**Background**
Small print and gift shops put transfers into the well of ceramic plates. General presses have flat heaters that cannot reach past the rim. We need a bench-top plate heat press, worked by hand, for shops with a wall outlet and no compressed air.

**Goals**
- Print transfers up to 120 mm across in a plate 190 mm wide and 16 mm high. Its flat well is 140 mm wide and 8 mm below the rim. Its foot ring is 107 mm inside and 4 mm high.
- Take other work up to 45 mm thick, on a surface of at least 320 x 270 mm.
- Press with 1.5 kN in normal use and 2.2 kN at most, with no more than 100 N on the hand at 1.5 kN. The press stays shut unheld for 5 minutes, then calls the operator.
- Show the pressure setting, so that it can be found again.
- Reach 225 °C within 15 minutes, and be adjustable up to 288 °C.
- Leave the whole work surface open from above for loading.
- Let the user change the heater without tools.

**Constraints**
- 1,000 a year, at a factory cost of no more than $450.
- Bench space 750 mm wide and 700 mm deep, under a shelf 900 mm up, with all parts moving.
- At most 50 kg, so that two people can lift it. It is fixed with M8 bolts.
- 120 V, 15 A outlet and a detachable cord with an IEC 60320 C13 connector. Touchable metal is earthed, and a separate cut-out guards against overheating.
- 40 pressings a day for five years.
- A hand leaning on or pushing the work surface's edge with 100 N must not tip or shift it.
- A 200 N pull on the handle at a wrong setting must not bend anything permanently.

**Design reasoning**

**1. Loads that the plate and the hand set**

Normal force is 1.5 kN and the most is 2.2 kN, so I size the press for 2.5 kN. Five years at 40 a day is about 50,000 closures. The misuse case is 200 N on the handle with the heater set too low. Section 3 shows that this makes about 5.3 kN.

**2. Clearing the work: a head that swings on a post**

The heater must come down flat into a well and then leave the surface open.

- A clamshell hinge is simple, but it closes flat at one thickness only. With the hinge 258 mm behind the plate, going from a 4 mm well to 45 mm work tilts the heater by 41/258, about 9°.
- A drawer under a fixed head stays flat, but needs stiff runners under the full force.
- A head on a round post stays level at every height. The post guides both height and swing, so this one wins.

The heater's axis is 258 mm from the post. That leaves room for a 362 x 310 mm tray, which can also slide 73 mm back. The head swings 95°, and heater and arm then clear the whole tray.

**3. A lever that locks itself**

A direct screw needs more than 20 turns of 2 mm pitch to open by 45 mm. A rack needs a latch for the five minutes. A toggle has neither fault.

- The crank has a 26 mm throw and drives two 60 mm links. The stroke is 51.9 mm.
- Near dead centre the heater lifts by 18.6θ² mm. With an assumed 4.5 mm of give in rubber and frame, torque peaks at θ = 0.28 rad with two thirds of the force acting: 1,000 N x 10.6 mm = 10.6 N m. The hand is 208 mm from the pivot, so it feels 51 N before friction.
- The lever stops 4° past dead centre. The links then push 2.6 mm to the locking side. At 1.5 kN it takes 3.9 N m, or 19 N at the grip, to open it, before friction.
- By the same working, 200 N on the grip and 5.5 mm of give make about 5.3 kN.

The links are 5 x 20 mm steel, cranked outward by 5 mm to pass the pivot pin's ends. At 2.5 kN each carries 1,250 N: 75 MPa in bending and 12.5 MPa direct, or 88 MPa. All three toggle pins are 10 mm.

**4. Height sets the pressure**

The toggle always ends at the same place, so the head's height sets the squeeze. An M16 screw in the post's top moves the whole head by 57 mm. Adjusting at the shaft would put the control beside the hot end.

- The pressing force goes from the arm through a bronze washer, the knob's steel hub and an M12 cap nut into the screw. 2,500 N on the 69 mm² of its thread relief is 36 MPa. The plastic knob carries none of it.
- The head's weight rests on a needle bearing, so swinging the head does not turn the screw.
- A linear sensor standing on the stop collar reads the height for the display.

**5. Post and frame**

The post sees 2,500 x 258 = 645 N m. At 50 mm diameter that is 53 MPa. With the head at its highest, the post's bend tilts the heater by about 0.002 rad, or 0.3 mm across the face, which the rubber takes up. A 40 mm post would bend 2.4 times as much.

The sleeve has at least 267 mm of its bore on the post. An O-ring keeps the grease in and adds drag, so the head stays where it is left.

The cost limit decides the frame: laser-cut 10 mm S235 plate, welded, instead of large castings with their patterns and machining. The mass limit calls for hollow sections: a 100 x 75 x 5 mm arm and a 75 x 75 x 4 mm pedestal.

**6. One casting for the clamp**

Guide, pivot lug, both stops and the bolting flange must hold their places to each other, so they are one ductile-iron casting, of grade EN-GJS-600-10. Its weakest place is the R6 fillet under the lug. At 2.5 kN, 50 N m on an 18 x 13 mm section gives 71 MPa, plus 9 MPa direct. I estimate 157 MPa at the fillet's skin, still to be tested.

**7. Heat in the well, not in the arm**

- The platen is aluminium, for conduction: 140 mm across and 16 mm thick, with a 132 mm face. The face has about 4 mm of free well all round.
- Heating platen and element takes about 670 J/K x 200 K = 134 kJ. At 600 W that is under 4 minutes before losses, at only 5 A.
- Three steatite spacers, 15 mm high, hold the platen off the steel mount. Glass-fibre lagging lies on the element.
- The 19 mm shaft hangs on one ball-detent pin, and the lead has a screw-lock plug. With the head aside, the heater drops out below. Once the pin is out, nothing holds the shaft, and about 2 kg of heater can drop. A sprung catch on the guide must hold it until the user draws the heater down; its spring force and its wear over 50,000 closures have to be worked out, and its hold is to be tested.

**8. Carrying the plate**

A firm silicone sponge disc, 106 x 8 mm, fits inside the foot ring. It centres the plate and bears the well from below, with the ring 4 mm clear of the tray before pressing, so the plate can level itself. As rubber and frame are assumed to give 4.5 mm at 1.5 kN, the disc's share is to be tested; if the ring meets the tray, the disc must be firmer.

The table drops over two pins. Table, pad and tray weigh about 6 kg. On a 250 x 220 mm pedestal top, a hand on the tray's side edge tips them at 60 N x 125/56 = 134 N.

**9. Timing and control**

The crank presses a microswitch just past dead centre. This is to start a timer on the control board, and a sounder is to end it; the board's components are not drawn. The cut-out is in series with the element and independent of the controller.

**Making 1,000 a year**

- Frame plates: laser-cut, the two ribs bent, with threads drilled and tapped; welded and powder coated. The sleeve is honed after welding.
- Housing, panel and tray: laser and press brake, with holes clear of the bends.
- Clamp body: sand cast with 1.5° draft, then milled and bored.
- Arm and pedestal tube: sawn from stock tube, then milled and welded. Crank, grip core and heater mount: laser-cut, then drilled or milled where needed.
- Post, sleeve, pins, shaft, screw, hub, collar and platen: turned.
- Cover and guard: spun. Pads and discs: die-cut.
- Knob and grip: moulded over steel. Bezel: moulded. Links: laser-cut and pressed. Control board: etched and soldered.

**Bought parts**

Ring element, Pt1000 sensor, cut-out, relay, C14 inlet, mains cord, switches, display, keypad, height sensor, needle bearing, thrust washer, O-ring, steatite spacers, cable gland, release pin, M12 power plug and socket, key, grease nipple, grommets and fasteners.

**Order of assembly**

1. Weld base, post, ribs and deck. Weld pedestal and head frame.
2. Set the pedestal on the base and screw down the gibs.
3. Fit the stop collar, run the height screw into the post and lay on the needle bearing.
4. Lower the head frame. Fit stop screw, thrust washer, key, knob and cap nut.
5. Bolt on the clamp with its switch.
6. Fit inlet plate, panel and housing sides.
7. Pin the lever and links.
8. Build the heater, push its shaft up the bore, pin it and plug it in.
9. Drop on table, pad and tray, then set the collar so that the heater meets the plate's centre.

**Check against the brief**

- 120 mm transfers: met, 132 mm face.
- 45 mm work: met, 49 mm over the bare pad with the lever shut. Surface: met with the tray lifted off, 352 x 301 mm of flat pad; on the tray, the glued sponge disc stands 8 mm proud in the middle. Thin work: met, as the shut heater can go 8 mm below the pad's top, and 2.2 kN takes at most 4.5 mm x 2.2/1.5 = 6.6 mm of give. A pedestal 12 mm shorter would stop the heater 4 mm above the pad.
- 2.2 kN: met by calculation; the casting's fillet is to be tested.
- Hand force: met, 51 N and about 10 N more for friction in the pins, at a coefficient of 0.15. Stays shut: met, 4° past centre. Call after the set time: missed, as the control board's circuit, with its timer and sounder, has to be worked out; the call is then to be tested.
- Setting shown: missed until the control board's circuit, which takes the height from sensor to display, is worked out.
- 225 °C in 15 minutes: to be tested. 288 °C: the cut-out at 320 °C leaves 32 °C; to be tested. Adjustable: missed until the control board's circuit, which reads keypad and sensor and drives the relay, is worked out.
- Surface open from above: met, as at full swing the guard stays 37 mm behind the tray. Heater change without tools: missed until a catch holds the shaft, though pin and plug need no tools.
- Bench space: met. Width is about 660 mm even if the lever is closed with the head aside. Depth is about 600 mm, and the lever sweeps to 797 mm high.
- Mass: estimated at 42 kg; to be weighed. M8 fixing: met, four 10 mm holes.
- Supply and cord: met, 5 A and a C14 inlet; a bought 10 A cord, from a NEMA 5-15P plug to a C13 connector, comes in the box and is not drawn. Cut-out: provided; to be tested. Earthing: wired for heater, arm and housing; missed for frame and table, which have no earth wire. Flexible leads must earth the frame from the head and the pedestal from the frame, and sprung contacts the table and tray as they are set down. The leads' slack for the head's 95° swing, its 57 mm of height and the pedestal's slide has to be worked out, and so have the contacts' places; the resistance to earth is to be tested.
- Five years' duty: to be tested.
- 100 N at the edge: met for tipping, 134 N. Met for a push from any side: the tray's lips, on all four sides, bear on the table, which its pins hold. With friction alone, a tray and disc of 0.8 kg would slide at 8 N, even at a coefficient of 1. The gibs' grip is to be tested.
- 200 N misuse: met by calculation for plates, with the assumed 5.5 mm of give. The lug's fillet sees an estimated 333 MPa. A soft grade of iron would yield there at 250 MPa, if only locally, as the nominal stress stays near 170 MPa. EN-GJS-600-10 yields at 470 MPa but is less tough. That also covers 1 mm less give, which would make 5.9 kN and 371 MPa. The links see 88 MPa x 5.3/2.5 = 187 MPa and yield at 235 MPa, which takes 6.7 kN, or a give of only 3.5 mm. Hard work on the bare pad may give as little, so a 200 N pull is to be tested both there and on a plate.
- Cost: not costed, so the $450 is not shown; parts and labour have to be costed for 1,000 a year before release. Welded plate, stock tube, a single casting and standard bought parts serve it.

Other trade-offs: the cover may reach about 110 °C at the highest setting (an estimate), so it must not be touched. A guard 176 mm across stands 7 mm off the cover and keeps hands from it; its gaps are under 11 mm, and its screws earth it through the cover. Its lower edge is 16 mm above the heater's face, and so 8 mm above the plate's rim. The guard's own heat is to be tested. The open lever lies over the display; whether the setting can be read past it is to be tested, and if not, the display must move. The platen's aluminium loses its temper in use, which its low stress allows.

Open points, not yet in the model:

- Release waits for: shaft catch, earth leads and contacts, and the control board's circuit, with its timer and sounder. It also waits for the costing.

design.py (build123d, millimetres) builds the pieces and their assembly, and ends with product, the parts list, where each made piece names the folder of its shop programs. Its other words: bodies: what moves as one, the first standing still; joins: how the copies of a body hold; joints: a tree, each at 0 in the pose drawn; holds_by: the pair that keeps a setting, or hand, or load; stops: copies that meet at the end of a range; loops: pins that close a linkage; couples: gears, screws, belts and cables; followers: pushed along until they touch; cables: drawn only; order: each copy with the way it comes from, and how far; show: about six seconds of the product at work; comes_out: pulls right out; beside: lies by the product; prop: only held or worked on; in_place: wound, tied or threaded where it sits; yearly: how many are made in a year; spec: the ratings, loads, sizes and flows of such a product; turn: leaves its place by turning. Part 1 of 3:

FILE: design.py
from functools import cache
from math import asin, cos, degrees, radians, sin, tan

from build123d import *


CLEAR = {3: 3.4, 4: 4.5, 5: 5.5, 6: 6.6, 8: 9, 10: 11, 12: 13}  # clearance holes
PITCH = {3: 0.5, 4: 0.7, 5: 0.8, 6: 1, 8: 1.25, 10: 1.5, 12: 1.75, 16: 2}
UP, DOWN = (Align.CENTER, Align.CENTER, Align.MIN), (Align.CENTER, Align.CENTER, Align.MAX)


def polar(r, angle):
    return r * cos(radians(angle)), r * sin(radians(angle))


# Base; the table's centre is on the z axis
PLATE_T = 10
REACH = 258  # post to heater, and post to the table's centre
BASE_HALF, BASE_FRONT, BASE_REAR = 108, -56, 312
BASE_SIDE = [(148, BASE_FRONT, 20), (BASE_HALF, 30, 90), (BASE_HALF, 262, 25), (147, 300, 20), (120, 333, 20), (45, BASE_REAR, 60)]  # x, y, radius
BENCH_D, BENCH_X, BENCH_YS = 10, 123, (-39, 303)
RIB_OUT, RIB_R, RIB_FRONT = 104, 12, 42
RIB_NOSE, RIB_CORNER, RIB_TOP = 14, 70, 98  # heights at the front, at the bend and at the post
RIB_NOSE_R = 10
POST_D, POST_FOOT, POST_TOP = 50, 2, 460
POST_TAP, POST_DRILL, POST_LEAD = 80, 90, (1.5, 4)  # the lead-in, across and along, eases the drag ring on
DECK_Z, DECK_BACK, DECK_TIP, DECK_FLAT = 60, 50, 14, 20  # behind the ribs
COLLAR_D, COLLAR_BORE, COLLAR_H, COLLAR_Z = 115, POST_D + 0.2, 20, 112
SET_SCREW_D, SET_SCREW_LEN, SET_SCREW_ANGLES = 10, 30, (45, 135)
STOP_R, STOP_D, STOP_LEN, STOP_M, STOP_STUD = 45, 16, 70, 12, 18  # ISO 7379 shoulder screw that limits swing and height

# Pedestal and table
PEDESTAL_Y, TUBE_W, TUBE_WALL, TUBE_R, TUBE_LEN = 19, 75, 4, 8, 222  # high enough that the shut heater can press thin work on the bare pad
FOOT_W, FOOT_LEN, FOOT_T = 97, 110, 5
BRACKET_SLOT, BRACKET_SLOT_Z, BRACKET_HOLE, BRACKET_D = 24, 19, (17, 31), 5  # take the hold-down of the cap table
GIB_X, GIB_W, GIB_T, GIB_SPAN, GIB_LIP = 60, 22, 8, 128, 7
GIB_HEEL, GIB_RELIEF = 4, 0.6
TOP_W, TOP_LEN = 250, 220  # wide enough that a hand on the tray's edge doesn't tip the loose table
TABLE_PIN_X, TABLE_PIN_D, TABLE_PIN_H, TABLE_PIN_STUD, TOMMY_D, TOMMY_Z = 58, 16, 13, 22, 5, 6
TABLE_W, TABLE_LEN, TABLE_T, TABLE_R, PAD_T, PAD_INSET = 356, 305, 15, 6, 8, 2
TRAY_W, TRAY_LEN, TRAY_H, TRAY_T = 362, 310, 25, 2
TRAY_RELIEF, TRAY_GAP = 5, 0.3
DISC_D, DISC_T = 106, 8  # fits inside the plate's foot ring
CUSHION_T, CUSHION_AT = 3, (-185, 200)  # the loose disc that is laid over the transfer
TABLE_Z = PLATE_T + FOOT_T + TUBE_LEN + PLATE_T
TRAY_Z = TABLE_Z + TABLE_T + PAD_T + TRAY_T
GIB_SCREWS = [(side * GIB_X, PEDESTAL_Y + end * GIB_SPAN / 2) for side in (-1, 1) for end in (-1, 1)]

# Head: x runs from the post toward the heater, heights are from the bench
SWUNG, SWING = 82, 95  # degrees off the table, and in all
LOWER, ARM_Z = 12, 414
SLEEVE_D, SLEEVE_WALL, SLEEVE_BORE = 60, 5, POST_D + 0.2  # drawn tube, honed after welding
RUNOUT_D, RUNOUT_LEN = 52, 44  # where the hone runs out under the arm's top
DRAG_Z, DRAG_CORD, DRAG_GROOVE_D, DRAG_GROOVE_W = 28, 3, 55, 4  # an O-ring 50 x 3 keeps the grease in and the head where it is swung
NIPPLE_Z, NIPPLE_ANGLE, NIPPLE_M = 180, 160, 6
SLEEVE_Z = COLLAR_Z + COLLAR_H + LOWER
SECTOR_T, SECTOR_Z, SECTOR_RIM = 6, SLEEVE_Z + 7, 18
RAISE = COLLAR_Z + COLLAR_H + STOP_LEN - SECTOR_Z - SECTOR_T
GAUGE_AT, GAUGE_M, GAUGE_NOSE, GAUGE_LEN, GAUGE_ROD = polar(STOP_R, 133), 8, 11, 110, 85  # the height sensor: its rod stands on the collar, and the display reads it 0 to 10
BUSH_D, CAP_BUSH_Y = 9, 35  # where the sensors' leads enter the arm
BLOCK_W, BLOCK_T = 76, 15
ARM_W, ARM_H, ARM_WALL, ARM_R, ARM_REAR, CAP_T = 100, 75, 5, 10, -40, 3
ARM_TOP = ARM_Z + ARM_H
FACE_X, FACE_W, FACE_Z, FACE_TOP = 202, 96, 415, 495  # the front plate
ARM_FRONT = FACE_X - PLATE_T
WINDOW_R, TOP_WINDOW, LOW_WINDOW = 8, (142, 68, 60), (119, 114, 66)  # centre, length, width
SHEET_T, PEAK, SLOPE, BACK = 1.2, (106, 540), 24, 62  # housing: its ridge, and the angles of top and back
CHEEK_Z, SKIRT_Z, SKIRT_XS, RETURN_W = 416, 386, (104, 160), 7
CHEEK_SCREWS = [(56, 428), (124, 428)]
TAB_XS, TAB_W, TAB_RELIEF, BACK_SCREW, CLINCH_D = (3, 54), 20, 1.5, (20, 40), 5.4  # each cheek has a tab behind the panel's back; x runs down from the ridge
SWITCH_AT, SWITCH_CUT = (110, 501), (19.2, 12.9)  # in the right cheek; a 21 x 15 snap-in rocker's cut-out for sheet to 1.25
PANEL_W, LEG_Y, LEG_W, PANEL_SCREW_Z = 99.6, 36.3, 14.6, 486
LEG_HOLE, LEG_HOLE_UP = 2, 4  # the panel hangs by these to be coated
PANEL_LEN = (FACE_X + SHEET_T - PEAK[0]) / cos(radians(SLOPE))
PANEL_BACK = (PEAK[1] - ARM_TOP) / sin(radians(BACK)) - 0.7
PANEL_LEG = PEAK[1] - PANEL_LEN * sin(radians(SLOPE)) - FACE_Z
PANEL_END = PANEL_LEN - 2.5  # the top stops short of the legs' bend
OVERLAY_XS, OVERLAY_T, OVERLAY_R = (2, PANEL_END + 0.5), 0.5, 1.5

# Controls: x runs down the panel from its ridge
BEZEL_X, BEZEL_LEN, BEZEL_W, BEZEL_H, BEZEL_R, BEZEL_WALL = 56, 68, 70, 5.5, 6, 1.8
SCREEN_X, SCREEN_LEN, SCREEN_W = 54.5, 36, 52
KEY_X, KEY_YS, KEY_D = 81, (-24, -9.5, 9.5, 24), 10.5
BOARD_X, BOARD_W, BOARD_T, BOARD_R, BOARD_SPAN, BOARD_HOLE, STANDOFF_H = 50, 72, 1.6, 2, 62, 3.2, 8
PORTS = {"mains": (-22, -22), "probe": (26, -19), "closure": (26, -9), "relay": (26, 9), "height": (24, 18), "display": (11, 26), "keypad": (9, -26)}  # first pins on the board
MAINS_PITCH, RELAY_PITCH = 7.92, 2.5
TAIL_X, TAIL_D = 73, 14  # the display's and keypad's plugs pass through overlay and panel
UNIT_H = BEZEL_H - BEZEL_WALL - 0.3  # display and keypad under the bezel
PANEL_EARTH_AT, ARM_EARTH_AT, CHEEK_EARTH_AT = (40, -42), (98, 0), (135, 498)

# Inlet plate under the arm, about the middle of the low window
INLET_PLATE = (146, 80, 2.5)
INLET_PLATE_SCREWS = [(x, y) for x in (-66, 66) for y in (-30, 30)]
INLET_AT, INLET_CUT, INLET_SPAN = (-38, 0), (31.5, 27.5), 36
SOCKET_AT, SOCKET_D, EARTH_AT = (0, 16), 16, (0, -18)
RELAY_AT, RELAY_SPAN = (38, 0), 48

# Height screw, z from the top of its collar
# The head swings on a needle bearing, so the thread's friction keeps the setting
LEAD_D, LEAD_LEN, THRUST_D, THRUST_H, THRUST_T, BEARING_T, END_PLAY = 16, 79, 35, 6, 1.5, 4, 0.6
JOURNAL_D, JOURNAL_HOLE, JOURNAL_H = 20, 20.5, BEARING_T + ARM_WALL + THRUST_T + END_PLAY
HUB_D, HUB_BORE, HUB_H, STUD_LEN = 26, 14, 40, 16  # the M12 cap nut bears on the hub, round its bore
KEY_W, KEY_LEN, KEY_SUNK = 5, 20, 3  # DIN 6885 A 5 x 5 x 20
SCREW_Z = ARM_TOP - ARM_WALL - BEARING_T
KNOB_Z = SCREW_Z + JOURNAL_H
KNOB_LOBES, KNOB_STAR, LOBE_RS, KNOB_NECK = 8, (50, 37), (11, 9), 41  # the star's points and roots, and their radii
KNOB_LOW, KNOB_TOP, DISH_D = 29, 51, 60
KNOB_PARTING, HUB_PROUD = 38, 0.5

# Toggle clamp: x from the heater's axis, z from the lever's pivot
PIVOT_Z, THROW, LINK_LEN, PAST = 530, 26, 60, 4  # PAST: degrees beyond dead centre at both stops
PIN_D, PIN_PLAY, CLIP_D, CLIP_T, PIN_END, PIN_CHAMFER = 10, 0.05, 8, 1, 1.8, 0.6  # grooves for DIN 6799 size 8
CRANK_T, EYE_R, ARM_DEPTH, CRANK_END, STEM_ANGLE = 20, 11, 19, 18, 18
STEM_D, STEM_END, STEM_BOSS, STEM_STEP, STEM_CONE, WELD_BEVEL = 16, 113, 19, 38, 1.5, 2.5
GRIP_T, GRIP_START, GRIP_NECK, GRIP_SHOULDER, GRIP_END, GRIP_HALF = 22, 75, 114, 139, 211, 56
GRIP_BAR, FINGER_PITCH, CORE_T, GRIP_SKIN = 29, 17, 12, 4
LINK_W, LINK_T, LINK_R, LINK_FLAT, LINK_SET, LINK_ANGLE = 20, 5, 5, 9, 5, 45
RELEASE_HOLE = 10.2  # wide, so that a link that the release pin drags askew can't bite on it
LINK_Y = CRANK_T / 2 + 0.15
WEB_T, LUG_T, LUG_R, FORK_PLAY, DRAFT = 13, 10, 10, 0.3, 1.5
HORN_R, HORN_AT = 4, 13.5
FLANGE_X, FLANGE_T, FLANGE_W, FLANGE_ZS, STOCK = FACE_X - REACH, 10, 57, (-113, -33), 2.5
BOLT_Y, BOLT_ZS, SEAT_D = 17.5, (-100, -46), 21
GUIDE_D, GUIDE_TIP, GUIDE_ZS = 32, 26, (-162, -110)
CLOSURE_X, CLOSURE_SIZE, CLOSURE_SPAN, CLOSURE_PRESS = -20, (10, 5.3, 18.5), 13, 1  # the crank presses this switch once it is past dead centre
CLOSURE_SCREW, CLOSURE_LEAD = 10, (BOLT_Y, sum(BOLT_ZS) / 2)  # its lead passes between the bolts
CRANK_PIN = polar(THROW, 90 + PAST)
SHUT_X = CRANK_PIN[0] - EYE_R  # the pad that the shut lever meets
NECK_X, NECK_R = SHUT_X - 1, 6  # the fillet under the lug, where the pressing force bends the web
LINK_LEAN = degrees(asin(-CRANK_PIN[0] / LINK_LEN))
RAM_PIN_Z = PIVOT_Z + CRANK_PIN[1] - LINK_LEN * cos(radians(LINK_LEAN))
STROKE = 2 * CRANK_PIN[1]
BOLTS = [(side * BOLT_Y, z) for side in (-1, 1) for z in BOLT_ZS]
CLOSURE_ZS = [side * CLOSURE_SPAN / 2 - CRANK_PIN[1] for side in (-1, 1)]

# Heater: z from its face, x toward its lead
HEATER_Z, FACE_D, PLATEN_D, PLATEN_T, PLATEN_RIM = 326, 132, 140, 16, 6
LEAD_ANGLE, LEAD_CABLE, GLAND_M, GLAND_AT = 124, 8, 16, (30, 0)
SPACER_D, SPACER_H, SPACER_R, SPACER_ANGLES = 12, 15, 25, (60, 180, 300)  # ceramic spacers keep the heat from shaft and cover
MOUNT_T, MOUNT_W, MOUNT_XS, MOUNT_R = 6, 26, (-44, 53), 10
MOUNT_SCREW, MOUNT_SINK, MOUNT_SUNK = 30, 11.4, 0.1  # ISO 10642 M5
MOUNT_Z = PLATEN_T + SPACER_H
MOUNT_TOP = MOUNT_Z + MOUNT_T
COVER_D, COVER_T, COVER_RIM, COVER_FLAT, COVER_DROP = 160, 1, 16, 62, 8
GUARD_D, GUARD_R, GUARD_BORE = 176, 48, 34  # over the cover: its width, its screws' radius, and its holes round guide and gland
SHAFT_D, SHAFT_PLAY, SHAFT_END = 19, 0.1, 10
SPIGOT_D, SPIGOT_FLAT, SPIGOT_H, SPIGOT_PLAY, SHAFT_STUD = 15, 6, 5.5, 0.2, 12  # the flat keys the heater to the shaft's pin hole
SHAFT_Z = HEATER_Z + MOUNT_TOP
RING_D, RING_BORE, RING_T, RING_SCREWS = 130, 80, 4, [polar(52, 90 * k) for k in range(4)]  # a ring element screwed to the platen
POSTS_ANGLE, LAGGING_D, LAGGING_T, LAGGING_SLOT = 120, 144, 10, 12  # the lagging leaves the element's terminals free
CUTOUT_AT, PROBE_AT, BOND_AT = polar(28, POSTS_ANGLE), polar(30, 225), polar(30, 258)
MOUNT_BOND_AT, COVER_BOND_AT = (-37, 0), (46, 0)
SPACERS = [polar(SPACER_R, angle) for angle in SPACER_ANGLES]
DISH_RIM_D, DISH_RIM_H, DISH_T, DISH_FOOT, SET_UP = 192, 16, 4, 4, 10  # the ceramic plate, and how far the knob raises the head to meet it


def rounded(*corners):
    """A face through corners (x, y, radius); the radius may be left off."""
    with BuildSketch() as sketch:
        Polygon(*[c[:2] for c in corners], align=None)
        for c in corners:
            if len(c) > 2:
                fillet(vertices().sort_by_distance((*c[:2], 0))[0], c[2])
    return sketch.sketch


def both_sides(corners):
    """Corners on the +y side, followed by their mirror images."""
    return corners + [(x, -y, *r) for x, y, *r in reversed(corners) if y]


def thread_relief(d, z, way):
    """Profile points of the relief between a shoulder at z and a thread that runs off along way."""
    root = d / 2 - 0.75 * PITCH[d]
    return [(root, z), (root, z + way * relief_width(d)), (d / 2, z + way * relief_width(d))]


def relief_width(d):
    return 2 * PITCH[d]


def stud(d, z, length):
    """Profile points of a threaded stud from its shoulder at z to the axis at its tip."""
    way, lead = (1 if length > 0 else -1), 0.75 * PITCH[d]
    return thread_relief(d, z, way) + [(d / 2, z + length - way * lead), (d / 2 - lead, z + length), (0, z + length)]


def tap_depths(d, length):
    """Tapped and drilled depth for a screw that enters by length."""
    return length + 1.5 * PITCH[d], length + 3 * PITCH[d] + 0.4 * d


@cache
def tapped(d, deep, drilled):
    """The room of a blind tapped hole, down from z = 0."""
    core = (d - PITCH[d]) / 2
    with BuildPart() as room:
        with BuildSketch(Plane.XZ):
            Polygon((0, 0), (d / 2, 0), (d / 2, -deep), (core, -deep), (core, -drilled + 0.6 * core), (0, -drilled), align=None)
        revolve()
    return room.part


# ---------------------------------------------------------------- frame
def make_base_plate():
    with BuildPart() as base:
        with BuildSketch():
            add(rounded(*BASE_SIDE, *[(-x, y, r) for x, y, r in reversed(BASE_SIDE)]))
        extrude(amount=PLATE_T)
        with Locations([(side * BENCH_X, y) for side in (-1, 1) for y in BENCH_YS]):
            Hole(BENCH_D / 2)
        with Locations((0, REACH)):
            Hole(POST_D / 2 + 0.15)
        with Locations(GIB_SCREWS):
            Hole(6 / 2)
    return base.part


def make_right_rib():
    """About the post's axis: it rises along the base's edge and turns in to the post."""
    front, back, bend = RIB_FRONT - REACH, PLATE_T / 2, RIB_R + PLATE_T
    with BuildPart() as rib:
        with BuildSketch():
            add(rounded((RIB_OUT, front), (RIB_OUT, back, bend), (POST_D / 2, back), (POST_D / 2, -back),
                        (RIB_OUT - PLATE_T, -back, RIB_R), (RIB_OUT - PLATE_T, front)))
        extrude(amount=RIB_CORNER)
        with BuildSketch(Plane.YZ):
            add(rounded((front - 1, 0), (front, 0), (front, RIB_NOSE, RIB_NOSE_R), (back - bend, RIB_CORNER), (front - 1, RIB_CORNER)))
        extrude(amount=RIB_OUT, both=True, mode=Mode.SUBTRACT)
        with BuildSketch(Plane.XZ):
            Polygon((POST_D / 2, RIB_CORNER), (RIB_OUT - bend, RIB_CORNER), (RIB_OUT / 2, RIB_TOP), (POST_D / 2, RIB_TOP), align=None)
        extrude(amount=back, both=True)
    return rib.part


def make_left_rib():
    return mirror(make_right_rib(), Plane.YZ)


def make_post():
    """Bright bar, z from its top, bare and greased above the collar; the height screw runs in its thread."""
    r, foot = POST_D / 2, POST_FOOT - POST_TOP
    with BuildPart() as post:
        with BuildSketch(Plane.XZ):
            Polygon((0, 0), (0, foot), (r, foot), (r, -POST_LEAD[1]), (r - POST_LEAD[0], 0), align=None)
        revolve()
        add(tapped(LEAD_D, POST_TAP, POST_DRILL), mode=Mode.SUBTRACT)
    return post.part


def make_post_deck():
    """About the post's axis: it backs the ribs' cross legs, and takes the post's push to their corners."""
    front, end = PLATE_T / 2, RIB_OUT - RIB_R - PLATE_T
    half = [(end, front), (end, DECK_TIP, 5), (DECK_FLAT, DECK_BACK, 30)]
    with BuildPart() as deck:
        with BuildSketch():
            add(rounded(*half, *[(-x, *rest) for x, *rest in reversed(half)]))
            Circle(POST_D / 2, mode=Mode.SUBTRACT)
        extrude(amount=PLATE_T)
    return deck.part


def make_stop_collar():
    with BuildPart() as collar:
        Cylinder(COLLAR_D / 2, COLLAR_H, align=UP)
        Hole(COLLAR_BORE / 2)
        chamfer(edges().filter_by(GeomType.CIRCLE).group_by(SortBy.RADIUS)[-1], 1)
        with Locations((0, -STOP_R)):
            Hole(STOP_M / 2)
        for angle in SET_SCREW_ANGLES:
            with BuildSketch(Plane((0, 0, COLLAR_H / 2), z_dir=(*polar(1, angle), 0))):
                Circle(SET_SCREW_D / 2)
            extrude(amount=COLLAR_D, mode=Mode.SUBTRACT)
    return collar.part


def make_pedestal_foot():
    with BuildPart() as foot:
        with BuildSketch():
            RectangleRounded(FOOT_W, FOOT_LEN, 3)
        extrude(amount=FOOT_T)
    return foot.part


def make_pedestal_tube():
    with BuildPart() as tube:
        with BuildSketch():
            RectangleRounded(TUBE_W, TUBE_W, TUBE_R)
            RectangleRounded(TUBE_W - 2 * TUBE_WALL, TUBE_W - 2 * TUBE_WALL, TUBE_R - TUBE_WALL, mode=Mode.SUBTRACT)
        extrude(amount=TUBE_LEN)
        with BuildSketch(Plane.YZ):
            with Locations((0, BRACKET_SLOT_Z)):
                SlotOverall(BRACKET_SLOT, BRACKET_D, rotation=90)
            with Locations(BRACKET_HOLE):
                Circle(BRACKET_D / 2)
        extrude(amount=TUBE_W, mode=Mode.SUBTRACT)
    return tube.part


def make_pedestal_top():
    with BuildPart() as top:
        with BuildSketch():
            RectangleRounded(TOP_W, TOP_LEN, 10)
        extrude(amount=PLATE_T)
        with GridLocations(2 * TABLE_PIN_X, 0, 2, 1):
            Hole(CLEAR[10] / 2)
    return top.part

def make_gib():
    """A strap clamp: it rocks on its heel, so that the lip on its -x side squeezes the foot whatever the plate's thickness."""
    with BuildPart() as gib:
        with BuildSketch():
            SlotCenterToCenter(GIB_SPAN, GIB_W, rotation=90)
            with Locations((-GIB_LIP, 0)):
                RectangleRounded(GIB_W, FOOT_LEN - 4, 3)
        extrude(amount=GIB_T)
        with Locations((-GIB_W, 0, 0)):
            Box(GIB_W, FOOT_LEN, FOOT_T, align=UP, mode=Mode.SUBTRACT)
        with Locations((-GIB_HEEL, 0, 0)):
            Box(GIB_W, GIB_SPAN + GIB_W, GIB_RELIEF, align=UP, mode=Mode.SUBTRACT)
        with GridLocations(0, GIB_SPAN, 1, 2):
            Hole(CLEAR[6] / 2)
    return gib.part


def make_table_pin():
    r = TABLE_PIN_D / 2
    with BuildPart() as pin:
        with BuildSketch(Plane.XZ):
            Polygon((0, TABLE_PIN_H), (r - 2, TABLE_PIN_H), (r, TABLE_PIN_H - 2), (r, 0), *stud(10, 0, -TABLE_PIN_STUD), align=None)
        revolve()
        with Locations(Location((0, 0, TOMMY_Z), (90, 0, 0))):  # a bar holds the pin while its nut is tightened
            Hole(TOMMY_D / 2)
    return pin.part


def make_table():
    with BuildPart() as table:
        with BuildSketch():
            RectangleRounded(TABLE_W, TABLE_LEN, TABLE_R)
        extrude(amount=TABLE_T)
        with GridLocations(2 * TABLE_PIN_X, 0, 2, 1):
            Hole(TABLE_PIN_D / 2 + 0.4)
    return table.part


def make_table_pad():
    with BuildPart() as pad:
        with BuildSketch():
            RectangleRounded(TABLE_W - 2 * PAD_INSET, TABLE_LEN - 2 * PAD_INSET, TABLE_R)
        extrude(amount=PAD_T)
    return pad.part

def make_tray():
    """z from its top; lips on all four sides keep it on the table."""
    with BuildPart() as tray:
        for inset, mode in ((0, Mode.ADD), (TRAY_T, Mode.SUBTRACT)):
            with BuildPart(mode=mode):
                with Locations((0, 0, -inset)):
                    Box(TRAY_W - 2 * inset, TRAY_LEN - 2 * inset, TRAY_H, align=DOWN)
                fillet(edges().group_by(Axis.Z)[-1], 2 * TRAY_T - inset)
        with GridLocations(TRAY_W, TRAY_LEN, 2, 2):
            Box(2 * TRAY_RELIEF, 2 * TRAY_RELIEF, TRAY_RELIEF, align=DOWN, mode=Mode.SUBTRACT)
            Box(2 * (TRAY_T + TRAY_GAP), 2 * (TRAY_T + TRAY_GAP), TRAY_H, align=DOWN, mode=Mode.SUBTRACT)
    return tray.part


def make_centring_disc():
    """It carries the plate by its well, clear of the tray, so that the plate can tilt to the heater."""
    with BuildPart() as disc:
        Cylinder(DISC_D / 2, DISC_T, align=UP)
    return disc.part


def make_cushion_disc():
    with BuildPart() as disc:
        Cylinder(FACE_D / 2, CUSHION_T, align=UP)
    return disc.part


# ---------------------------------------------------------------- head
SLEEVE_LEN, SLEEVE_HOLE = ARM_TOP - ARM_WALL - SLEEVE_Z, SLEEVE_D + 0.3


def make_sleeve():
    with BuildPart() as sleeve:
        Cylinder(SLEEVE_D / 2, SLEEVE_LEN, align=UP)
        Hole(SLEEVE_BORE / 2)
        with Locations((0, 0, SLEEVE_LEN)):
            Hole(RUNOUT_D / 2, RUNOUT_LEN)
        with Locations((0, 0, DRAG_Z)):
            Cylinder(DRAG_GROOVE_D / 2, DRAG_GROOVE_W, mode=Mode.SUBTRACT)
        with BuildSketch(Plane((0, 0, NIPPLE_Z), z_dir=(*polar(1, NIPPLE_ANGLE), 0))):
            Circle(NIPPLE_M / 2)
        extrude(amount=SLEEVE_D, mode=Mode.SUBTRACT)
    return sleeve.part


def make_stop_sector():
    """The ends of its slot stop the head over the table and swung aside."""
    play = 1.5
    short = degrees(play / STOP_R)
    with BuildPart() as sector:
        with BuildSketch():
            Circle(STOP_R)
            SlotArc(Edge.make_circle(STOP_R, start_angle=-SWING, end_angle=0), 2 * SECTOR_RIM)
            SlotArc(Edge.make_circle(STOP_R, start_angle=short - SWING, end_angle=-short), STOP_D + 2 * play, mode=Mode.SUBTRACT)
            with Locations(GAUGE_AT):
                Circle(1.5 * GAUGE_M)
                Circle(CLEAR[GAUGE_M] / 2, mode=Mode.SUBTRACT)
        extrude(amount=SECTOR_T)
        Hole(SLEEVE_HOLE / 2)
    return sector.part


def make_sleeve_block():
    with BuildPart() as block:
        with BuildSketch():
            RectangleRounded(BLOCK_W, BLOCK_W, 3)
        extrude(amount=BLOCK_T)
        Hole(SLEEVE_HOLE / 2)
    return block.part


def make_arm():
    """About the post's axis, z from its underside."""
    with BuildPart() as arm:
        with BuildSketch(Plane.YZ.offset(ARM_REAR)):
            with Locations((0, ARM_H / 2)):
                RectangleRounded(ARM_W, ARM_H, ARM_R)
                RectangleRounded(ARM_W - 2 * ARM_WALL, ARM_H - 2 * ARM_WALL, ARM_R - ARM_WALL, mode=Mode.SUBTRACT)
        extrude(amount=ARM_FRONT - ARM_REAR)
        for z, bore, (x, length, width) in ((0, SLEEVE_HOLE, LOW_WINDOW), (ARM_H - ARM_WALL, JOURNAL_HOLE, TOP_WINDOW)):
            with BuildSketch(Plane.XY.offset(z)):
                Circle(bore / 2)
                with Locations((x, 0)):
                    RectangleRounded(length, width, WINDOW_R)
            extrude(amount=ARM_WALL, mode=Mode.SUBTRACT)
        with Locations([(LOW_WINDOW[0] + x, y) for x, y in INLET_PLATE_SCREWS]):
            Hole(4 / 2, ARM_WALL)
        with Locations((*ARM_EARTH_AT, ARM_H)):
            Hole(4 / 2, ARM_WALL)
        with Locations([Location((x, 0, z - ARM_Z), (90, 0, 0)) for x, z in CHEEK_SCREWS]):
            Hole(5 / 2)
    return arm.part


def make_end_cap():
    with BuildPart() as cap:
        with BuildSketch():
            RectangleRounded(ARM_W - 4, ARM_H - 4, ARM_R - 2)
        extrude(amount=CAP_T)
        with Locations((CAP_BUSH_Y, 0)):
            Hole(BUSH_D / 2)
    return cap.part


FACE_HOLES = {8: [(y, PIVOT_Z + z - FACE_Z) for y, z in BOLTS], 6: [(side * LEG_Y, PANEL_SCREW_Z - FACE_Z) for side in (-1, 1)]}


def make_front_plate():
    with BuildPart() as plate:
        with BuildSketch():
            RectangleRounded(FACE_W, FACE_TOP - FACE_Z, 3, align=(Align.CENTER, Align.MIN))
        extrude(amount=PLATE_T)
        for d, places in FACE_HOLES.items():
            with Locations(places):
                Hole(d / 2)
        with Locations((CLOSURE_LEAD[0], PIVOT_Z + CLOSURE_LEAD[1] - FACE_Z)):
            Hole(PLATE_T / 2)
    return plate.part


RETURN_TOP, CHEEK_FRONT, TAB_ROOT = FACE_TOP, FACE_X - SHEET_T - 1, 3.5 * SHEET_T
CHEEK_BACK = Pos(PEAK[0], 0, PEAK[1] - CHEEK_Z) * Rot(Y=180 - BACK)  # x runs down the housing's back, z into the housing


def on_back(down, inward):
    point = (CHEEK_BACK * Pos(down, 0, inward)).position
    return point.X, point.Z


def cheek_corners():
    """The side of the housing, z from its lower edge, between its two bends."""
    peak, front, notch = PEAK[1] - CHEEK_Z, CHEEK_FRONT, TAB_XS[1] + TAB_RELIEF
    return [(front, peak - (front - PEAK[0]) * tan(radians(SLOPE))), on_back(-TAB_ROOT / tan(radians(BACK + SLOPE)), TAB_ROOT),
            on_back(notch, TAB_ROOT), on_back(notch, 0), (PEAK[0] - peak / tan(radians(BACK)), 0, 2),
            (SKIRT_XS[0], 0, 40), (SKIRT_XS[1], SKIRT_Z - CHEEK_Z, 50), (front, SKIRT_Z - CHEEK_Z)]


def make_left_cheek():
    """y from its inner face; a narrow return wraps the front plate's edge, and a tab is screwed to the panel's back."""
    t = SHEET_T
    with BuildPart() as cheek:
        with BuildSketch(Plane.XZ):
            add(rounded(*cheek_corners()))
            with Locations([(x, z - CHEEK_Z) for x, z in CHEEK_SCREWS]):
                Circle(CLEAR[5] / 2, mode=Mode.SUBTRACT)
        extrude(amount=t)
        with BuildSketch(Plane.XY.offset(SKIRT_Z - CHEEK_Z)):
            add(rounded((CHEEK_FRONT, -t), (FACE_X + t, -t, 2 * t), (FACE_X + t, RETURN_W - t), (FACE_X, RETURN_W - t), (FACE_X, 0, t), (CHEEK_FRONT, 0)))
        extrude(amount=RETURN_TOP - SKIRT_Z)
        with BuildSketch(Plane(CHEEK_BACK * Location(Plane.YZ.offset(TAB_XS[0])))):
            add(rounded((-t, TAB_ROOT), (-t, t, 2 * t), (TAB_W - t, t), (TAB_W - t, 2 * t), (0, 2 * t, t), (0, TAB_ROOT)))
        extrude(amount=TAB_XS[1] - TAB_XS[0])
        with Locations(CHEEK_BACK * Pos(BACK_SCREW[0], ARM_W / 2 - BACK_SCREW[1], 2 * t)):
            Hole(CLINCH_D / 2, t)
    return cheek.part


def make_right_cheek():
    with BuildPart() as cheek:
        add(mirror(make_left_cheek(), Plane.XZ, mode=Mode.PRIVATE))
        with Locations((SWITCH_AT[0], 0, SWITCH_AT[1] - CHEEK_Z)):
            Box(SWITCH_CUT[0], 2 * SHEET_T, SWITCH_CUT[1], mode=Mode.SUBTRACT)
        with Locations(Location((CHEEK_EARTH_AT[0], 0, CHEEK_EARTH_AT[1] - CHEEK_Z), (90, 0, 0))):
            Hole(4 / 2, SHEET_T)
    return cheek.part


STANDOFFS = [(BOARD_X + x * BOARD_SPAN / 2, y * BOARD_SPAN / 2) for x in (-1, 1) for y in (-1, 1)]
STANDOFF_D = 4.2


def make_top_panel():
    """x down its top from the ridge, z from its top; two legs flank the clamp."""
    t = SHEET_T
    back, leg = Vector(polar(1, 180 + BACK + SLOPE)), Vector(polar(1, SLOPE - 90))
    front = Vector(PANEL_LEN, 0)
    with BuildPart() as panel:
        with BuildSketch(Plane.XZ):
            with BuildLine():
                FilletPolyline(back * PANEL_BACK, (0, 0), front, front + leg * PANEL_LEG, radius=2 * t)
                offset(amount=t, side=Side.RIGHT)
            make_face()
        extrude(amount=PANEL_W / 2, both=True)
        with BuildSketch():
            with Locations((PANEL_END, 0)):
                Rectangle(PANEL_LEG, PANEL_W, align=(Align.MIN, Align.CENTER))
                with GridLocations(0, 2 * LEG_Y, 1, 2):
                    Rectangle(PANEL_LEG, LEG_W, align=(Align.MIN, Align.CENTER), mode=Mode.SUBTRACT)
        extrude(amount=-PANEL_LEG, mode=Mode.SUBTRACT)
        with Locations(STANDOFFS):
            Hole(STANDOFF_D / 2, 2 * t)
        with Locations((TAIL_X, 0)):
            Hole(TAIL_D / 2, 2 * t)
        with Locations(PANEL_EARTH_AT):
            Hole(4 / 2, 2 * t)
        for d, up in ((CLEAR[6], PANEL_SCREW_Z - FACE_Z), (LEG_HOLE, LEG_HOLE_UP)):
            hole = front + leg * (PANEL_LEG - up)
            with Locations([Location((hole.X, side * LEG_Y, hole.Y), (0, 90 - SLOPE, 0)) for side in (-1, 1)]):
                Hole(d / 2, 2 * t)
        hole = back * BACK_SCREW[0]
        with Locations([Location((hole.X, side * BACK_SCREW[1], hole.Y), (0, -BACK - SLOPE, 0)) for side in (-1, 1)]):
            Hole(CLEAR[4] / 2, 2 * t)
    return panel.part


def make_overlay():
    with BuildPart() as overlay:
        with BuildSketch():
            with Locations((sum(OVERLAY_XS) / 2, 0)):
                RectangleRounded(OVERLAY_XS[1] - OVERLAY_XS[0], PANEL_W, OVERLAY_R)
        extrude(amount=OVERLAY_T)
        with Locations((TAIL_X, 0)):
            Hole(TAIL_D / 2)
    return overlay.part


def bezel_room():
    with BuildPart() as room:
        with BuildSketch():
            RectangleRounded(BEZEL_LEN - 2 * BEZEL_WALL, BEZEL_W - 2 * BEZEL_WALL, BEZEL_R - BEZEL_WALL)
        extrude(amount=BEZEL_H - BEZEL_WALL, taper=3)
    return room.part


def make_bezel():
    with BuildPart() as bezel:
        with BuildSketch():
            RectangleRounded(BEZEL_LEN, BEZEL_W, BEZEL_R)
        extrude(amount=BEZEL_H, taper=3)
        fillet(edges().group_by(Axis.Z)[-1], 1.2)
        add(bezel_room(), mode=Mode.SUBTRACT)
        with BuildSketch():
            with Locations((SCREEN_X - BEZEL_X, 0)):
                RectangleRounded(SCREEN_LEN, SCREEN_W, 1)
            with Locations([(KEY_X - BEZEL_X, y) for y in KEY_YS]):
                Circle(KEY_D / 2 + 0.25)
        extrude(amount=BEZEL_H, mode=Mode.SUBTRACT)
    return bezel.part


def make_control_board():
    with BuildPart() as board:
        with BuildSketch():
            RectangleRounded(BOARD_W, BOARD_W, BOARD_R)
        extrude(amount=BOARD_T)
        with GridLocations(BOARD_SPAN, BOARD_SPAN, 2, 2):
            Hole(BOARD_HOLE / 2)
    return board.part


INLET_SCREWS = [(INLET_AT[0], INLET_AT[1] + side * INLET_SPAN / 2) for side in (-1, 1)]
RELAY_SCREWS = [(RELAY_AT[0], RELAY_AT[1] + side * RELAY_SPAN / 2) for side in (-1, 1)]


def make_inlet_plate():
    """Cut-outs for a fused IEC 60320 C14 inlet and an M12 power socket; it also cools the relay."""
    length, width, t = INLET_PLATE
    with BuildPart() as plate:
        with BuildSketch():
            RectangleRounded(length, width, 4)
            with Locations(INLET_AT):
                Rectangle(*INLET_CUT, mode=Mode.SUBTRACT)
        extrude(amount=t)
        for places, d in ((INLET_PLATE_SCREWS, CLEAR[4]), ([SOCKET_AT], SOCKET_D + 0.3), (INLET_SCREWS, CLEAR[3]), (RELAY_SCREWS, CLEAR[4]), ([EARTH_AT], 4)):
            with Locations(places):
                Hole(d / 2)
    return plate.part


SEAT_TOP, SEAT_R = JOURNAL_H + HUB_H - 3, HUB_BORE / 2 - 0.02
KEY_Z = JOURNAL_H + HUB_H / 2


def make_height_screw():
    with BuildPart() as screw:
        with BuildSketch(Plane.XZ):
            Polygon(*reversed(stud(12, SEAT_TOP, STUD_LEN)), (SEAT_R, SEAT_TOP), (SEAT_R, JOURNAL_H), (JOURNAL_D / 2, JOURNAL_H), (JOURNAL_D / 2, 0),
                    (THRUST_D / 2, 0), (THRUST_D / 2, -THRUST_H), *stud(LEAD_D, -THRUST_H, -LEAD_LEN), align=None)
        revolve()
        with BuildSketch(Plane.YZ.offset(HUB_BORE / 2 - KEY_SUNK)):
            with Locations((0, KEY_Z)):
                SlotOverall(KEY_LEN, KEY_W, rotation=90)
        extrude(amount=KEY_W, mode=Mode.SUBTRACT)
    return screw.part


KEYWAY_W, KEYWAY_TO = KEY_W + 0.05, HUB_BORE / 2 + 2.3  # DIN 6885, sliding fit


def make_knob_hub():
    """Knurled steel insert: it carries the pressing force past the phenolic."""
    with BuildPart() as hub:
        Cylinder(HUB_D / 2, HUB_H, align=UP)
        Hole(HUB_BORE / 2)
        Box(KEYWAY_TO, KEYWAY_W, HUB_H, align=(Align.MIN, Align.CENTER, Align.MIN), mode=Mode.SUBTRACT)
    return hub.part


def make_knob():
    lobes = rounded(*[(*polar(KNOB_STAR[k % 2], 180 * k / KNOB_LOBES), LOBE_RS[k % 2]) for k in range(2 * KNOB_LOBES)])
    with BuildPart() as knob:
        for to in (KNOB_TOP, KNOB_LOW):
            with BuildSketch(Plane.XY.offset(KNOB_PARTING)):
                add(lobes)
            extrude(amount=to - KNOB_PARTING, taper=2)
        fillet(edges().group_by(Axis.Z)[-1], 4)
        fillet(edges().group_by(Axis.Z)[0], 6)
        with BuildSketch(Plane.XZ):
            add(rounded((0, HUB_PROUD), (KNOB_NECK / 2 - 0.5, HUB_PROUD, 1.5), (KNOB_NECK / 2 + 0.5, KNOB_LOW - 3, 5), (KNOB_NECK / 2 + 7, KNOB_LOW + 1), (0, KNOB_LOW + 1)))
        revolve()
        with BuildSketch(Plane.XZ):
            add(rounded((0, HUB_H - HUB_PROUD), (DISH_D / 2 - 4, HUB_H - HUB_PROUD, 6), (DISH_D / 2, KNOB_TOP), (0, KNOB_TOP)))
        revolve(mode=Mode.SUBTRACT)
        Hole(HUB_D / 2)
    return knob.part


# ---------------------------------------------------------------- toggle clamp
def make_clamp_casting():
    """The body as cast, parted on y = 0."""
    horn = Vector(CRANK_PIN) + Vector(polar(HORN_AT, 180 - STEM_ANGLE)) + Vector(polar(ARM_DEPTH / 2 + HORN_R, 270 - STEM_ANGLE))
    (low, high), (tip, top), pad = FLANGE_ZS, GUIDE_ZS, -CRANK_PIN[1]
    root, front = FLANGE_X + 4, horn.X + HORN_R
    with BuildPart() as casting:
        with BuildSketch(Plane.XZ):
            add(rounded((root, low + 1), (-37, low + 1, 4), (-26, tip + 16, 30), (-10, tip + 2), (0, tip + 2), (0, top - 5), (front, top - 5), (front, pad - 11, 3),
                        (SHUT_X + 1.5, pad - 7, 3), (SHUT_X + 1.5, pad + 4, 3), (NECK_X, pad + 8, 4), (NECK_X, -LUG_R, NECK_R), (0, -LUG_R), (0, LUG_R), (front, LUG_R, 2),
                        (front, horn.Y), (horn.X - HORN_R, horn.Y), (horn.X - HORN_R, 6, 15), (-39, -24, 15), (root, high - 1)))
            Circle(LUG_R)
            with Locations((horn.X, horn.Y)):
                Circle(HORN_R)
        extrude(amount=WEB_T / 2, both=True, taper=DRAFT)
        with BuildSketch(Plane.XZ):
            with Locations((FLANGE_X - STOCK, low)):
                RectangleRounded(STOCK + FLANGE_T + STOCK, high - low, 2, align=Align.MIN)
        extrude(amount=FLANGE_W / 2, both=True, taper=DRAFT)
        fillet([e for e in edges() if abs(abs(e.center().Y) - WEB_T / 2) < 0.1 and e.center().X < -40 and e.length > FLANGE_W], 3)
        with BuildSketch(Plane.XZ):
            add(rounded((0, tip - 0.5), (GUIDE_TIP / 2, tip, 1.5), (GUIDE_D / 2, tip + 16, 30), (GUIDE_D / 2, top, 3), (0, top + 0.5)))
        revolve()
    return casting.part


CLOSURE_TAP = tap_depths(3, CLOSURE_SCREW - CLOSURE_SIZE[1])


def make_clamp_body():
    with BuildPart() as body:
        add(make_clamp_casting())
        split(bisect_by=Plane.YZ.offset(FLANGE_X))
        with Locations([(SHUT_X, side * (LUG_T + WEB_T) / 2, 0) for side in (-1, 1)]):  # flanks of the lug
            Box(3 * LUG_R, WEB_T, 3 * THROW, align=(Align.MIN, Align.CENTER, Align.CENTER), mode=Mode.SUBTRACT)
        with Locations((SHUT_X, 0, -CRANK_PIN[1])):  # stop pad
            Box(LUG_R, WEB_T, THROW, align=(Align.MIN, Align.CENTER, Align.CENTER), mode=Mode.SUBTRACT)
        with Locations([Location((FLANGE_X + FLANGE_T + 6, y, z), (0, 90, 0)) for y, z in BOLTS]):
            CounterBoreHole(CLEAR[8] / 2, SEAT_D / 2, 6, 20)
        with Locations(Location((FLANGE_X, *CLOSURE_LEAD), (0, -90, 0))):
            Hole(BUSH_D / 2, 2 * FLANGE_T)
        with Locations([Location((CLOSURE_X, WEB_T / 2, z), (-90, 0, 0)) for z in CLOSURE_ZS]):
            add(tapped(3, *CLOSURE_TAP), mode=Mode.SUBTRACT)
        with Locations(Rot(X=90)):
            Hole(PIN_D / 2)
        with Locations((0, 0, GUIDE_ZS[1])):
            Hole(SHAFT_D / 2, 60)
    return body.part


STEM_TURN = 90 - STEM_ANGLE - PAST  # from the crank to the stem
FORK_TO = LUG_R + 5  # clears the fillet under the lug

def make_crank():
    """About the pivot, the link pin on +y, z from its middle."""
    with BuildPart() as crank:
        with BuildSketch():
            SlotCenterPoint((0, THROW / 2), (0, 0), 2 * EYE_R)
            with Locations(Location((0, THROW), 90 + STEM_TURN)):
                Rectangle(CRANK_END, ARM_DEPTH, align=(Align.MIN, Align.CENTER))
            fillet(vertices().sort_by_distance((-EYE_R, THROW - ARM_DEPTH / 3, 0))[0], 2.5)
        extrude(amount=CRANK_T / 2, both=True)
        with Locations((0, 0), (0, THROW)):
            Hole(PIN_D / 2)
        with Locations((0, FORK_TO, 0)):
            Box(3 * EYE_R, 3 * EYE_R, LUG_T + FORK_PLAY, align=(Align.CENTER, Align.MAX, Align.CENTER), mode=Mode.SUBTRACT)
    return crank.part


def make_stem():
    """The handle's pieces lie along x from the link pin."""
    with BuildPart() as stem:
        with BuildSketch():
            r, boss = STEM_D / 2, STEM_BOSS / 2
            Polygon((CRANK_END, 0), (STEM_END, 0), (STEM_END, r - WELD_BEVEL), (STEM_END - WELD_BEVEL, r),
                    (STEM_STEP + STEM_CONE, r), (STEM_STEP, boss), (CRANK_END + WELD_BEVEL, boss), (CRANK_END, boss - WELD_BEVEL), align=None)
        revolve(axis=Axis.X)
    return stem.part


def grip_outline():
    """A D with four finger hollows."""
    half, bar, inner = GRIP_T / 2, GRIP_END - GRIP_BAR, GRIP_HALF - GRIP_T
    fingers = [(bar + 2.5, inner, 6), (bar - 3, FINGER_PITCH, 11), (bar + 2.5, FINGER_PITCH / 2, 2), (bar - 3, 0, 11)]
    with BuildSketch() as outline:
        add(rounded(*both_sides([(GRIP_START, half), (GRIP_NECK, half, 18), (GRIP_SHOULDER, GRIP_HALF, 35), (GRIP_END, GRIP_HALF, 24)])))
        add(rounded(*both_sides([(GRIP_SHOULDER - 1, 10, 10), (GRIP_SHOULDER + 13, inner, 13), *fingers])), mode=Mode.SUBTRACT)
    return outline.sketch

def make_grip_core():
    # steel loop inside the grip
    with BuildPart() as core:
        with BuildSketch():
            add(grip_outline())
            offset(amount=-GRIP_SKIN)
            split(bisect_by=Plane.YZ.offset(STEM_END))
        extrude(amount=CORE_T / 2, both=True)
    return core.part


def grip_outside():
    with BuildPart() as grip:
        extrude(grip_outline(), GRIP_T / 2, both=True)
        fillet([e for e in edges() if abs(e.center().Z) > 1 and e.center().X > GRIP_START + 1], GRIP_T / 2 - 0.5)
    return grip.part


def make_grip():
    with BuildPart() as grip:
        add(grip_outside())
        add([make_stem(), make_grip_core()], mode=Mode.SUBTRACT)
    return grip.part


def link_line(over=0):
    """The middle of the link's thickness, run on by over at both ends."""
    mid, run = LINK_R + LINK_T / 2, LINK_SET / tan(radians(LINK_ANGLE))
    knee = LINK_FLAT + mid * tan(radians(LINK_ANGLE / 2))
    half = [(-LINK_W / 2 - over, 0), (knee, 0), (knee + run, LINK_SET)]
    with BuildLine() as line:
        FilletPolyline([(x, z + LINK_T / 2) for x, z in half + [(LINK_LEN - x, z) for x, z in reversed(half)]], radius=mid)
    return line.line


def link_strip(over=0):
    with BuildPart() as strip:
        with BuildSketch(Plane.XZ):
            trace(link_line(over), LINK_T)
        extrude(amount=LINK_W, both=True)
    return strip.part


def make_link():
    """x from the link pin, z outward from its inner face; cranked to pass the pivot pin's clips."""
    with BuildPart() as link:
        add(link_strip())
        with BuildSketch():
            SlotCenterPoint((LINK_LEN / 2, 0), (0, 0), LINK_W)
        extrude(amount=LINK_W, mode=Mode.INTERSECT)
        Hole(PIN_D / 2)
        with Locations((LINK_LEN, 0)):
            Hole(RELEASE_HOLE / 2)
    return link.part


PIVOT_GRIP, LINK_GRIP = CRANK_T + 0.8, 2 * (LINK_Y + LINK_T) + 0.7  # between the clips


def clip_pin(grip):
    with BuildPart() as pin:
        Cylinder((PIN_D - PIN_PLAY) / 2, grip + 2 * (CLIP_T + PIN_END))
        chamfer(edges().filter_by(GeomType.CIRCLE), PIN_CHAMFER)
        with Locations([(0, 0, side * (grip + CLIP_T) / 2) for side in (-1, 1)]):
            Cylinder(PIN_D, CLIP_T + 0.05, mode=Mode.SUBTRACT)
            Cylinder(CLIP_D / 2, CLIP_T + 0.05)
    return pin.part


def make_pivot_pin():
    return clip_pin(PIVOT_GRIP)


def make_link_pin():
    return clip_pin(LINK_GRIP)


# ---------------------------------------------------------------- heater
SHAFT_PIN = RAM_PIN_Z - SHAFT_Z
SHAFT_R, SHAFT_TOP = (SHAFT_D - SHAFT_PLAY) / 2, round(SHAFT_PIN + SHAFT_END)


def make_shaft():
    """z from its shoulder."""
    with BuildPart() as shaft:
        with BuildSketch(Plane.XZ):
            Polygon((0, SHAFT_TOP), (SHAFT_R - 1, SHAFT_TOP), (SHAFT_R, SHAFT_TOP - 1), (SHAFT_R, 0), (SPIGOT_D / 2, 0), (SPIGOT_D / 2, -SPIGOT_H),
                    *stud(10, -SPIGOT_H, -SHAFT_STUD), align=None)
        revolve()
        with Locations((SPIGOT_FLAT, 0, 0)):
            Box(SPIGOT_D, SPIGOT_D, SPIGOT_H, align=(Align.MIN, Align.CENTER, Align.MAX), mode=Mode.SUBTRACT)
        with Locations(Location((0, 0, SHAFT_PIN), (90, 0, 0))):
            Hole(PIN_D / 2)
    return shaft.part


def make_heater_mount():
    """It stands on the spacers, and carries shaft, gland and cover."""
    with BuildPart() as mount:
        with BuildSketch():
            with Locations((sum(MOUNT_XS) / 2, 0)):
                RectangleRounded(MOUNT_XS[1] - MOUNT_XS[0], MOUNT_W, MOUNT_R)
            for x, y in SPACERS:
                SlotCenterPoint((x / 2, y / 2), (x, y), MOUNT_W - 2)
            with BuildSketch(mode=Mode.SUBTRACT):
                Circle((SPIGOT_D + SPIGOT_PLAY) / 2)
                with Locations(Rot(Z=-LEAD_ANGLE) * Pos(X=SPIGOT_FLAT + SPIGOT_PLAY / 2)):
                    Rectangle(SPIGOT_D, SPIGOT_D, align=(Align.MIN, Align.CENTER), mode=Mode.SUBTRACT)
        extrude(amount=MOUNT_T)
        with Locations([(x, y, MOUNT_T) for x, y in SPACERS]):
            CounterSinkHole(CLEAR[5] / 2, MOUNT_SINK / 2, counter_sink_angle=90)
        with Locations(GLAND_AT):
            Hole(GLAND_M / 2)
        with Locations(MOUNT_BOND_AT, COVER_BOND_AT):
            Hole(4 / 2)
    return mount.part


PLATEN_TAPS = [(4, 6, RING_SCREWS + [CUTOUT_AT]), (4, 7.2, [BOND_AT]), (6, 6, [PROBE_AT]),  # thread, length of screw in it, places
               (5, MOUNT_SCREW + MOUNT_SUNK - MOUNT_T - SPACER_H, SPACERS)]


def make_platen():
    with BuildPart() as platen:
        with BuildSketch(Plane.XZ):
            Polygon((0, 0), (FACE_D / 2, 0), (PLATEN_D / 2, PLATEN_T - PLATEN_RIM), (PLATEN_D / 2, PLATEN_T), (0, PLATEN_T), align=None)
        revolve()
        for d, length, places in PLATEN_TAPS:
            with Locations([(x, y, PLATEN_T) for x, y in places]):
                add(tapped(d, *tap_depths(d, length)), mode=Mode.SUBTRACT)
    return platen.part


def make_lagging():
    with BuildPart() as lagging:
        with BuildSketch():
            Circle(LAGGING_D / 2)
            SlotCenterPoint(polar(LAGGING_SLOT / 2, POSTS_ANGLE), (0, 0), RING_BORE, mode=Mode.SUBTRACT)
        extrude(amount=LAGGING_T)
    return lagging.part


COVER_H, COVER_BORE = MOUNT_TOP - COVER_RIM, SHAFT_D + 0.5
GUARD_AT = [polar(GUARD_R, angle) for angle in SPACER_ANGLES]
COVER_HOLES = [(GLAND_AT, GLAND_M + 0.5), (COVER_BOND_AT, CLEAR[4]), *[(place, STANDOFF_D) for place in GUARD_AT]]


def cover_line(r=COVER_D / 2 - COVER_T, high=COVER_H):
    """The inside of the dome, from its middle to its rim."""
    with BuildLine() as line:
        FilletPolyline((0, 0), (COVER_FLAT, 0), (r, -COVER_DROP), (r, -high), radius=(45, 13))
    return line.line


def make_cover():
    """z from the inside of its top."""
    with BuildPart() as cover:
        with BuildSketch(Plane.XZ):
            with BuildLine():
                add(cover_line())
                offset(amount=COVER_T, side=Side.LEFT)
            make_face()
        revolve()
        Hole(COVER_BORE / 2)
        for place, d in COVER_HOLES:
            with Locations(place):
                Hole(d / 2)
    return cover.part


def make_guard():
    """A second dome that keeps hands off the cover, z from the inside of its top."""
    with BuildPart() as guard:
        with BuildSketch(Plane.XZ):
            with BuildLine():
                add(cover_line(GUARD_D / 2 - COVER_T, COVER_H + STANDOFF_H))
                offset(amount=COVER_T, side=Side.LEFT)
            make_face()
        revolve()
        with Locations((0, 0), GLAND_AT):
            Hole(GUARD_BORE / 2)
        with Locations(GUARD_AT):
            Hole(CLEAR[3] / 2)
    return guard.part


# ---------------------------------------------------------------- bought parts
HEADS = {("ISO7380", 8): (14, 4.4, 5), ("ISO7380", 6): (10.5, 3.3, 4), ("ISO7045", 6): (12, 4.6, 0), ("ISO7045", 5): (9.5, 3.7, 0), ("ISO7045", 4): (8, 3.1, 0), ("ISO7045", 3): (5.6, 2.4, 0)}


@cache
def screw(standard, d, length):
    across, high, key = HEADS[standard, d]
    with BuildPart() as part:
        with BuildSketch(Plane.XZ):
            with BuildLine():
                Polyline((0.3 * across, high), (0, high), (0, -length), (d / 2, -length), (d / 2, 0), (across / 2, 0), (across / 2, high / 4))
                RadiusArc((across / 2, high / 4), (0.3 * across, high), -0.4 * across)
            make_face()
        revolve()
        with BuildSketch(Plane.XY.offset(high)):
            if key:
                RegularPolygon(key / 2, 6, major_radius=False)
            else:
                Rectangle(d, d / 5)
                Rectangle(d / 5, d)
        extrude(amount=-0.6 * high, mode=Mode.SUBTRACT)
    return part.part


@cache
def ring(outside, bore, high):
    with BuildPart() as part:
        Cylinder(outside / 2, high, align=UP)
        Hole(bore / 2)
    return part.part


@cache
def nut(d, flats, high):
    with BuildPart() as part:
        with BuildSketch():
            RegularPolygon(flats / 2, 6, major_radius=False)
        extrude(amount=high)
        Hole(d / 2)
    return part.part


@cache
def stack(*steps):
    """A round part from steps (diameter, from z, to z)."""
    with BuildPart() as part:
        for d, z0, z1 in steps:
            with Locations((0, 0, z0)):
                Cylinder(d / 2, z1 - z0, align=UP)
    return part.part


@cache
def make_mount_screw():
    head = MOUNT_SINK / 2 - MOUNT_SUNK
    with BuildPart() as part:
        with BuildSketch(Plane.XZ):
            Polygon((0, 0), (0, -MOUNT_SCREW), (2.5, -MOUNT_SCREW), (2.5, 2.5 - head), (head, 0), align=None)
        revolve()
        with BuildSketch():
            RegularPolygon(1.5, 6, major_radius=False)
        extrude(amount=-2, mode=Mode.SUBTRACT)
    return part.part


@cache
def bored(bore, *steps):
    with BuildPart() as part:
        add(stack(*steps))
        Hole(bore / 2)
    return part.part


def make_flange_nut():
    with BuildPart() as part:
        add([nut(10, 15, 10), ring(21.8, 10, 2.5)])
    return part.part


def make_drag_ring():
    with BuildPart() as part:
        Torus((POST_D + DRAG_CORD) / 2, DRAG_CORD / 2)
    return part.part
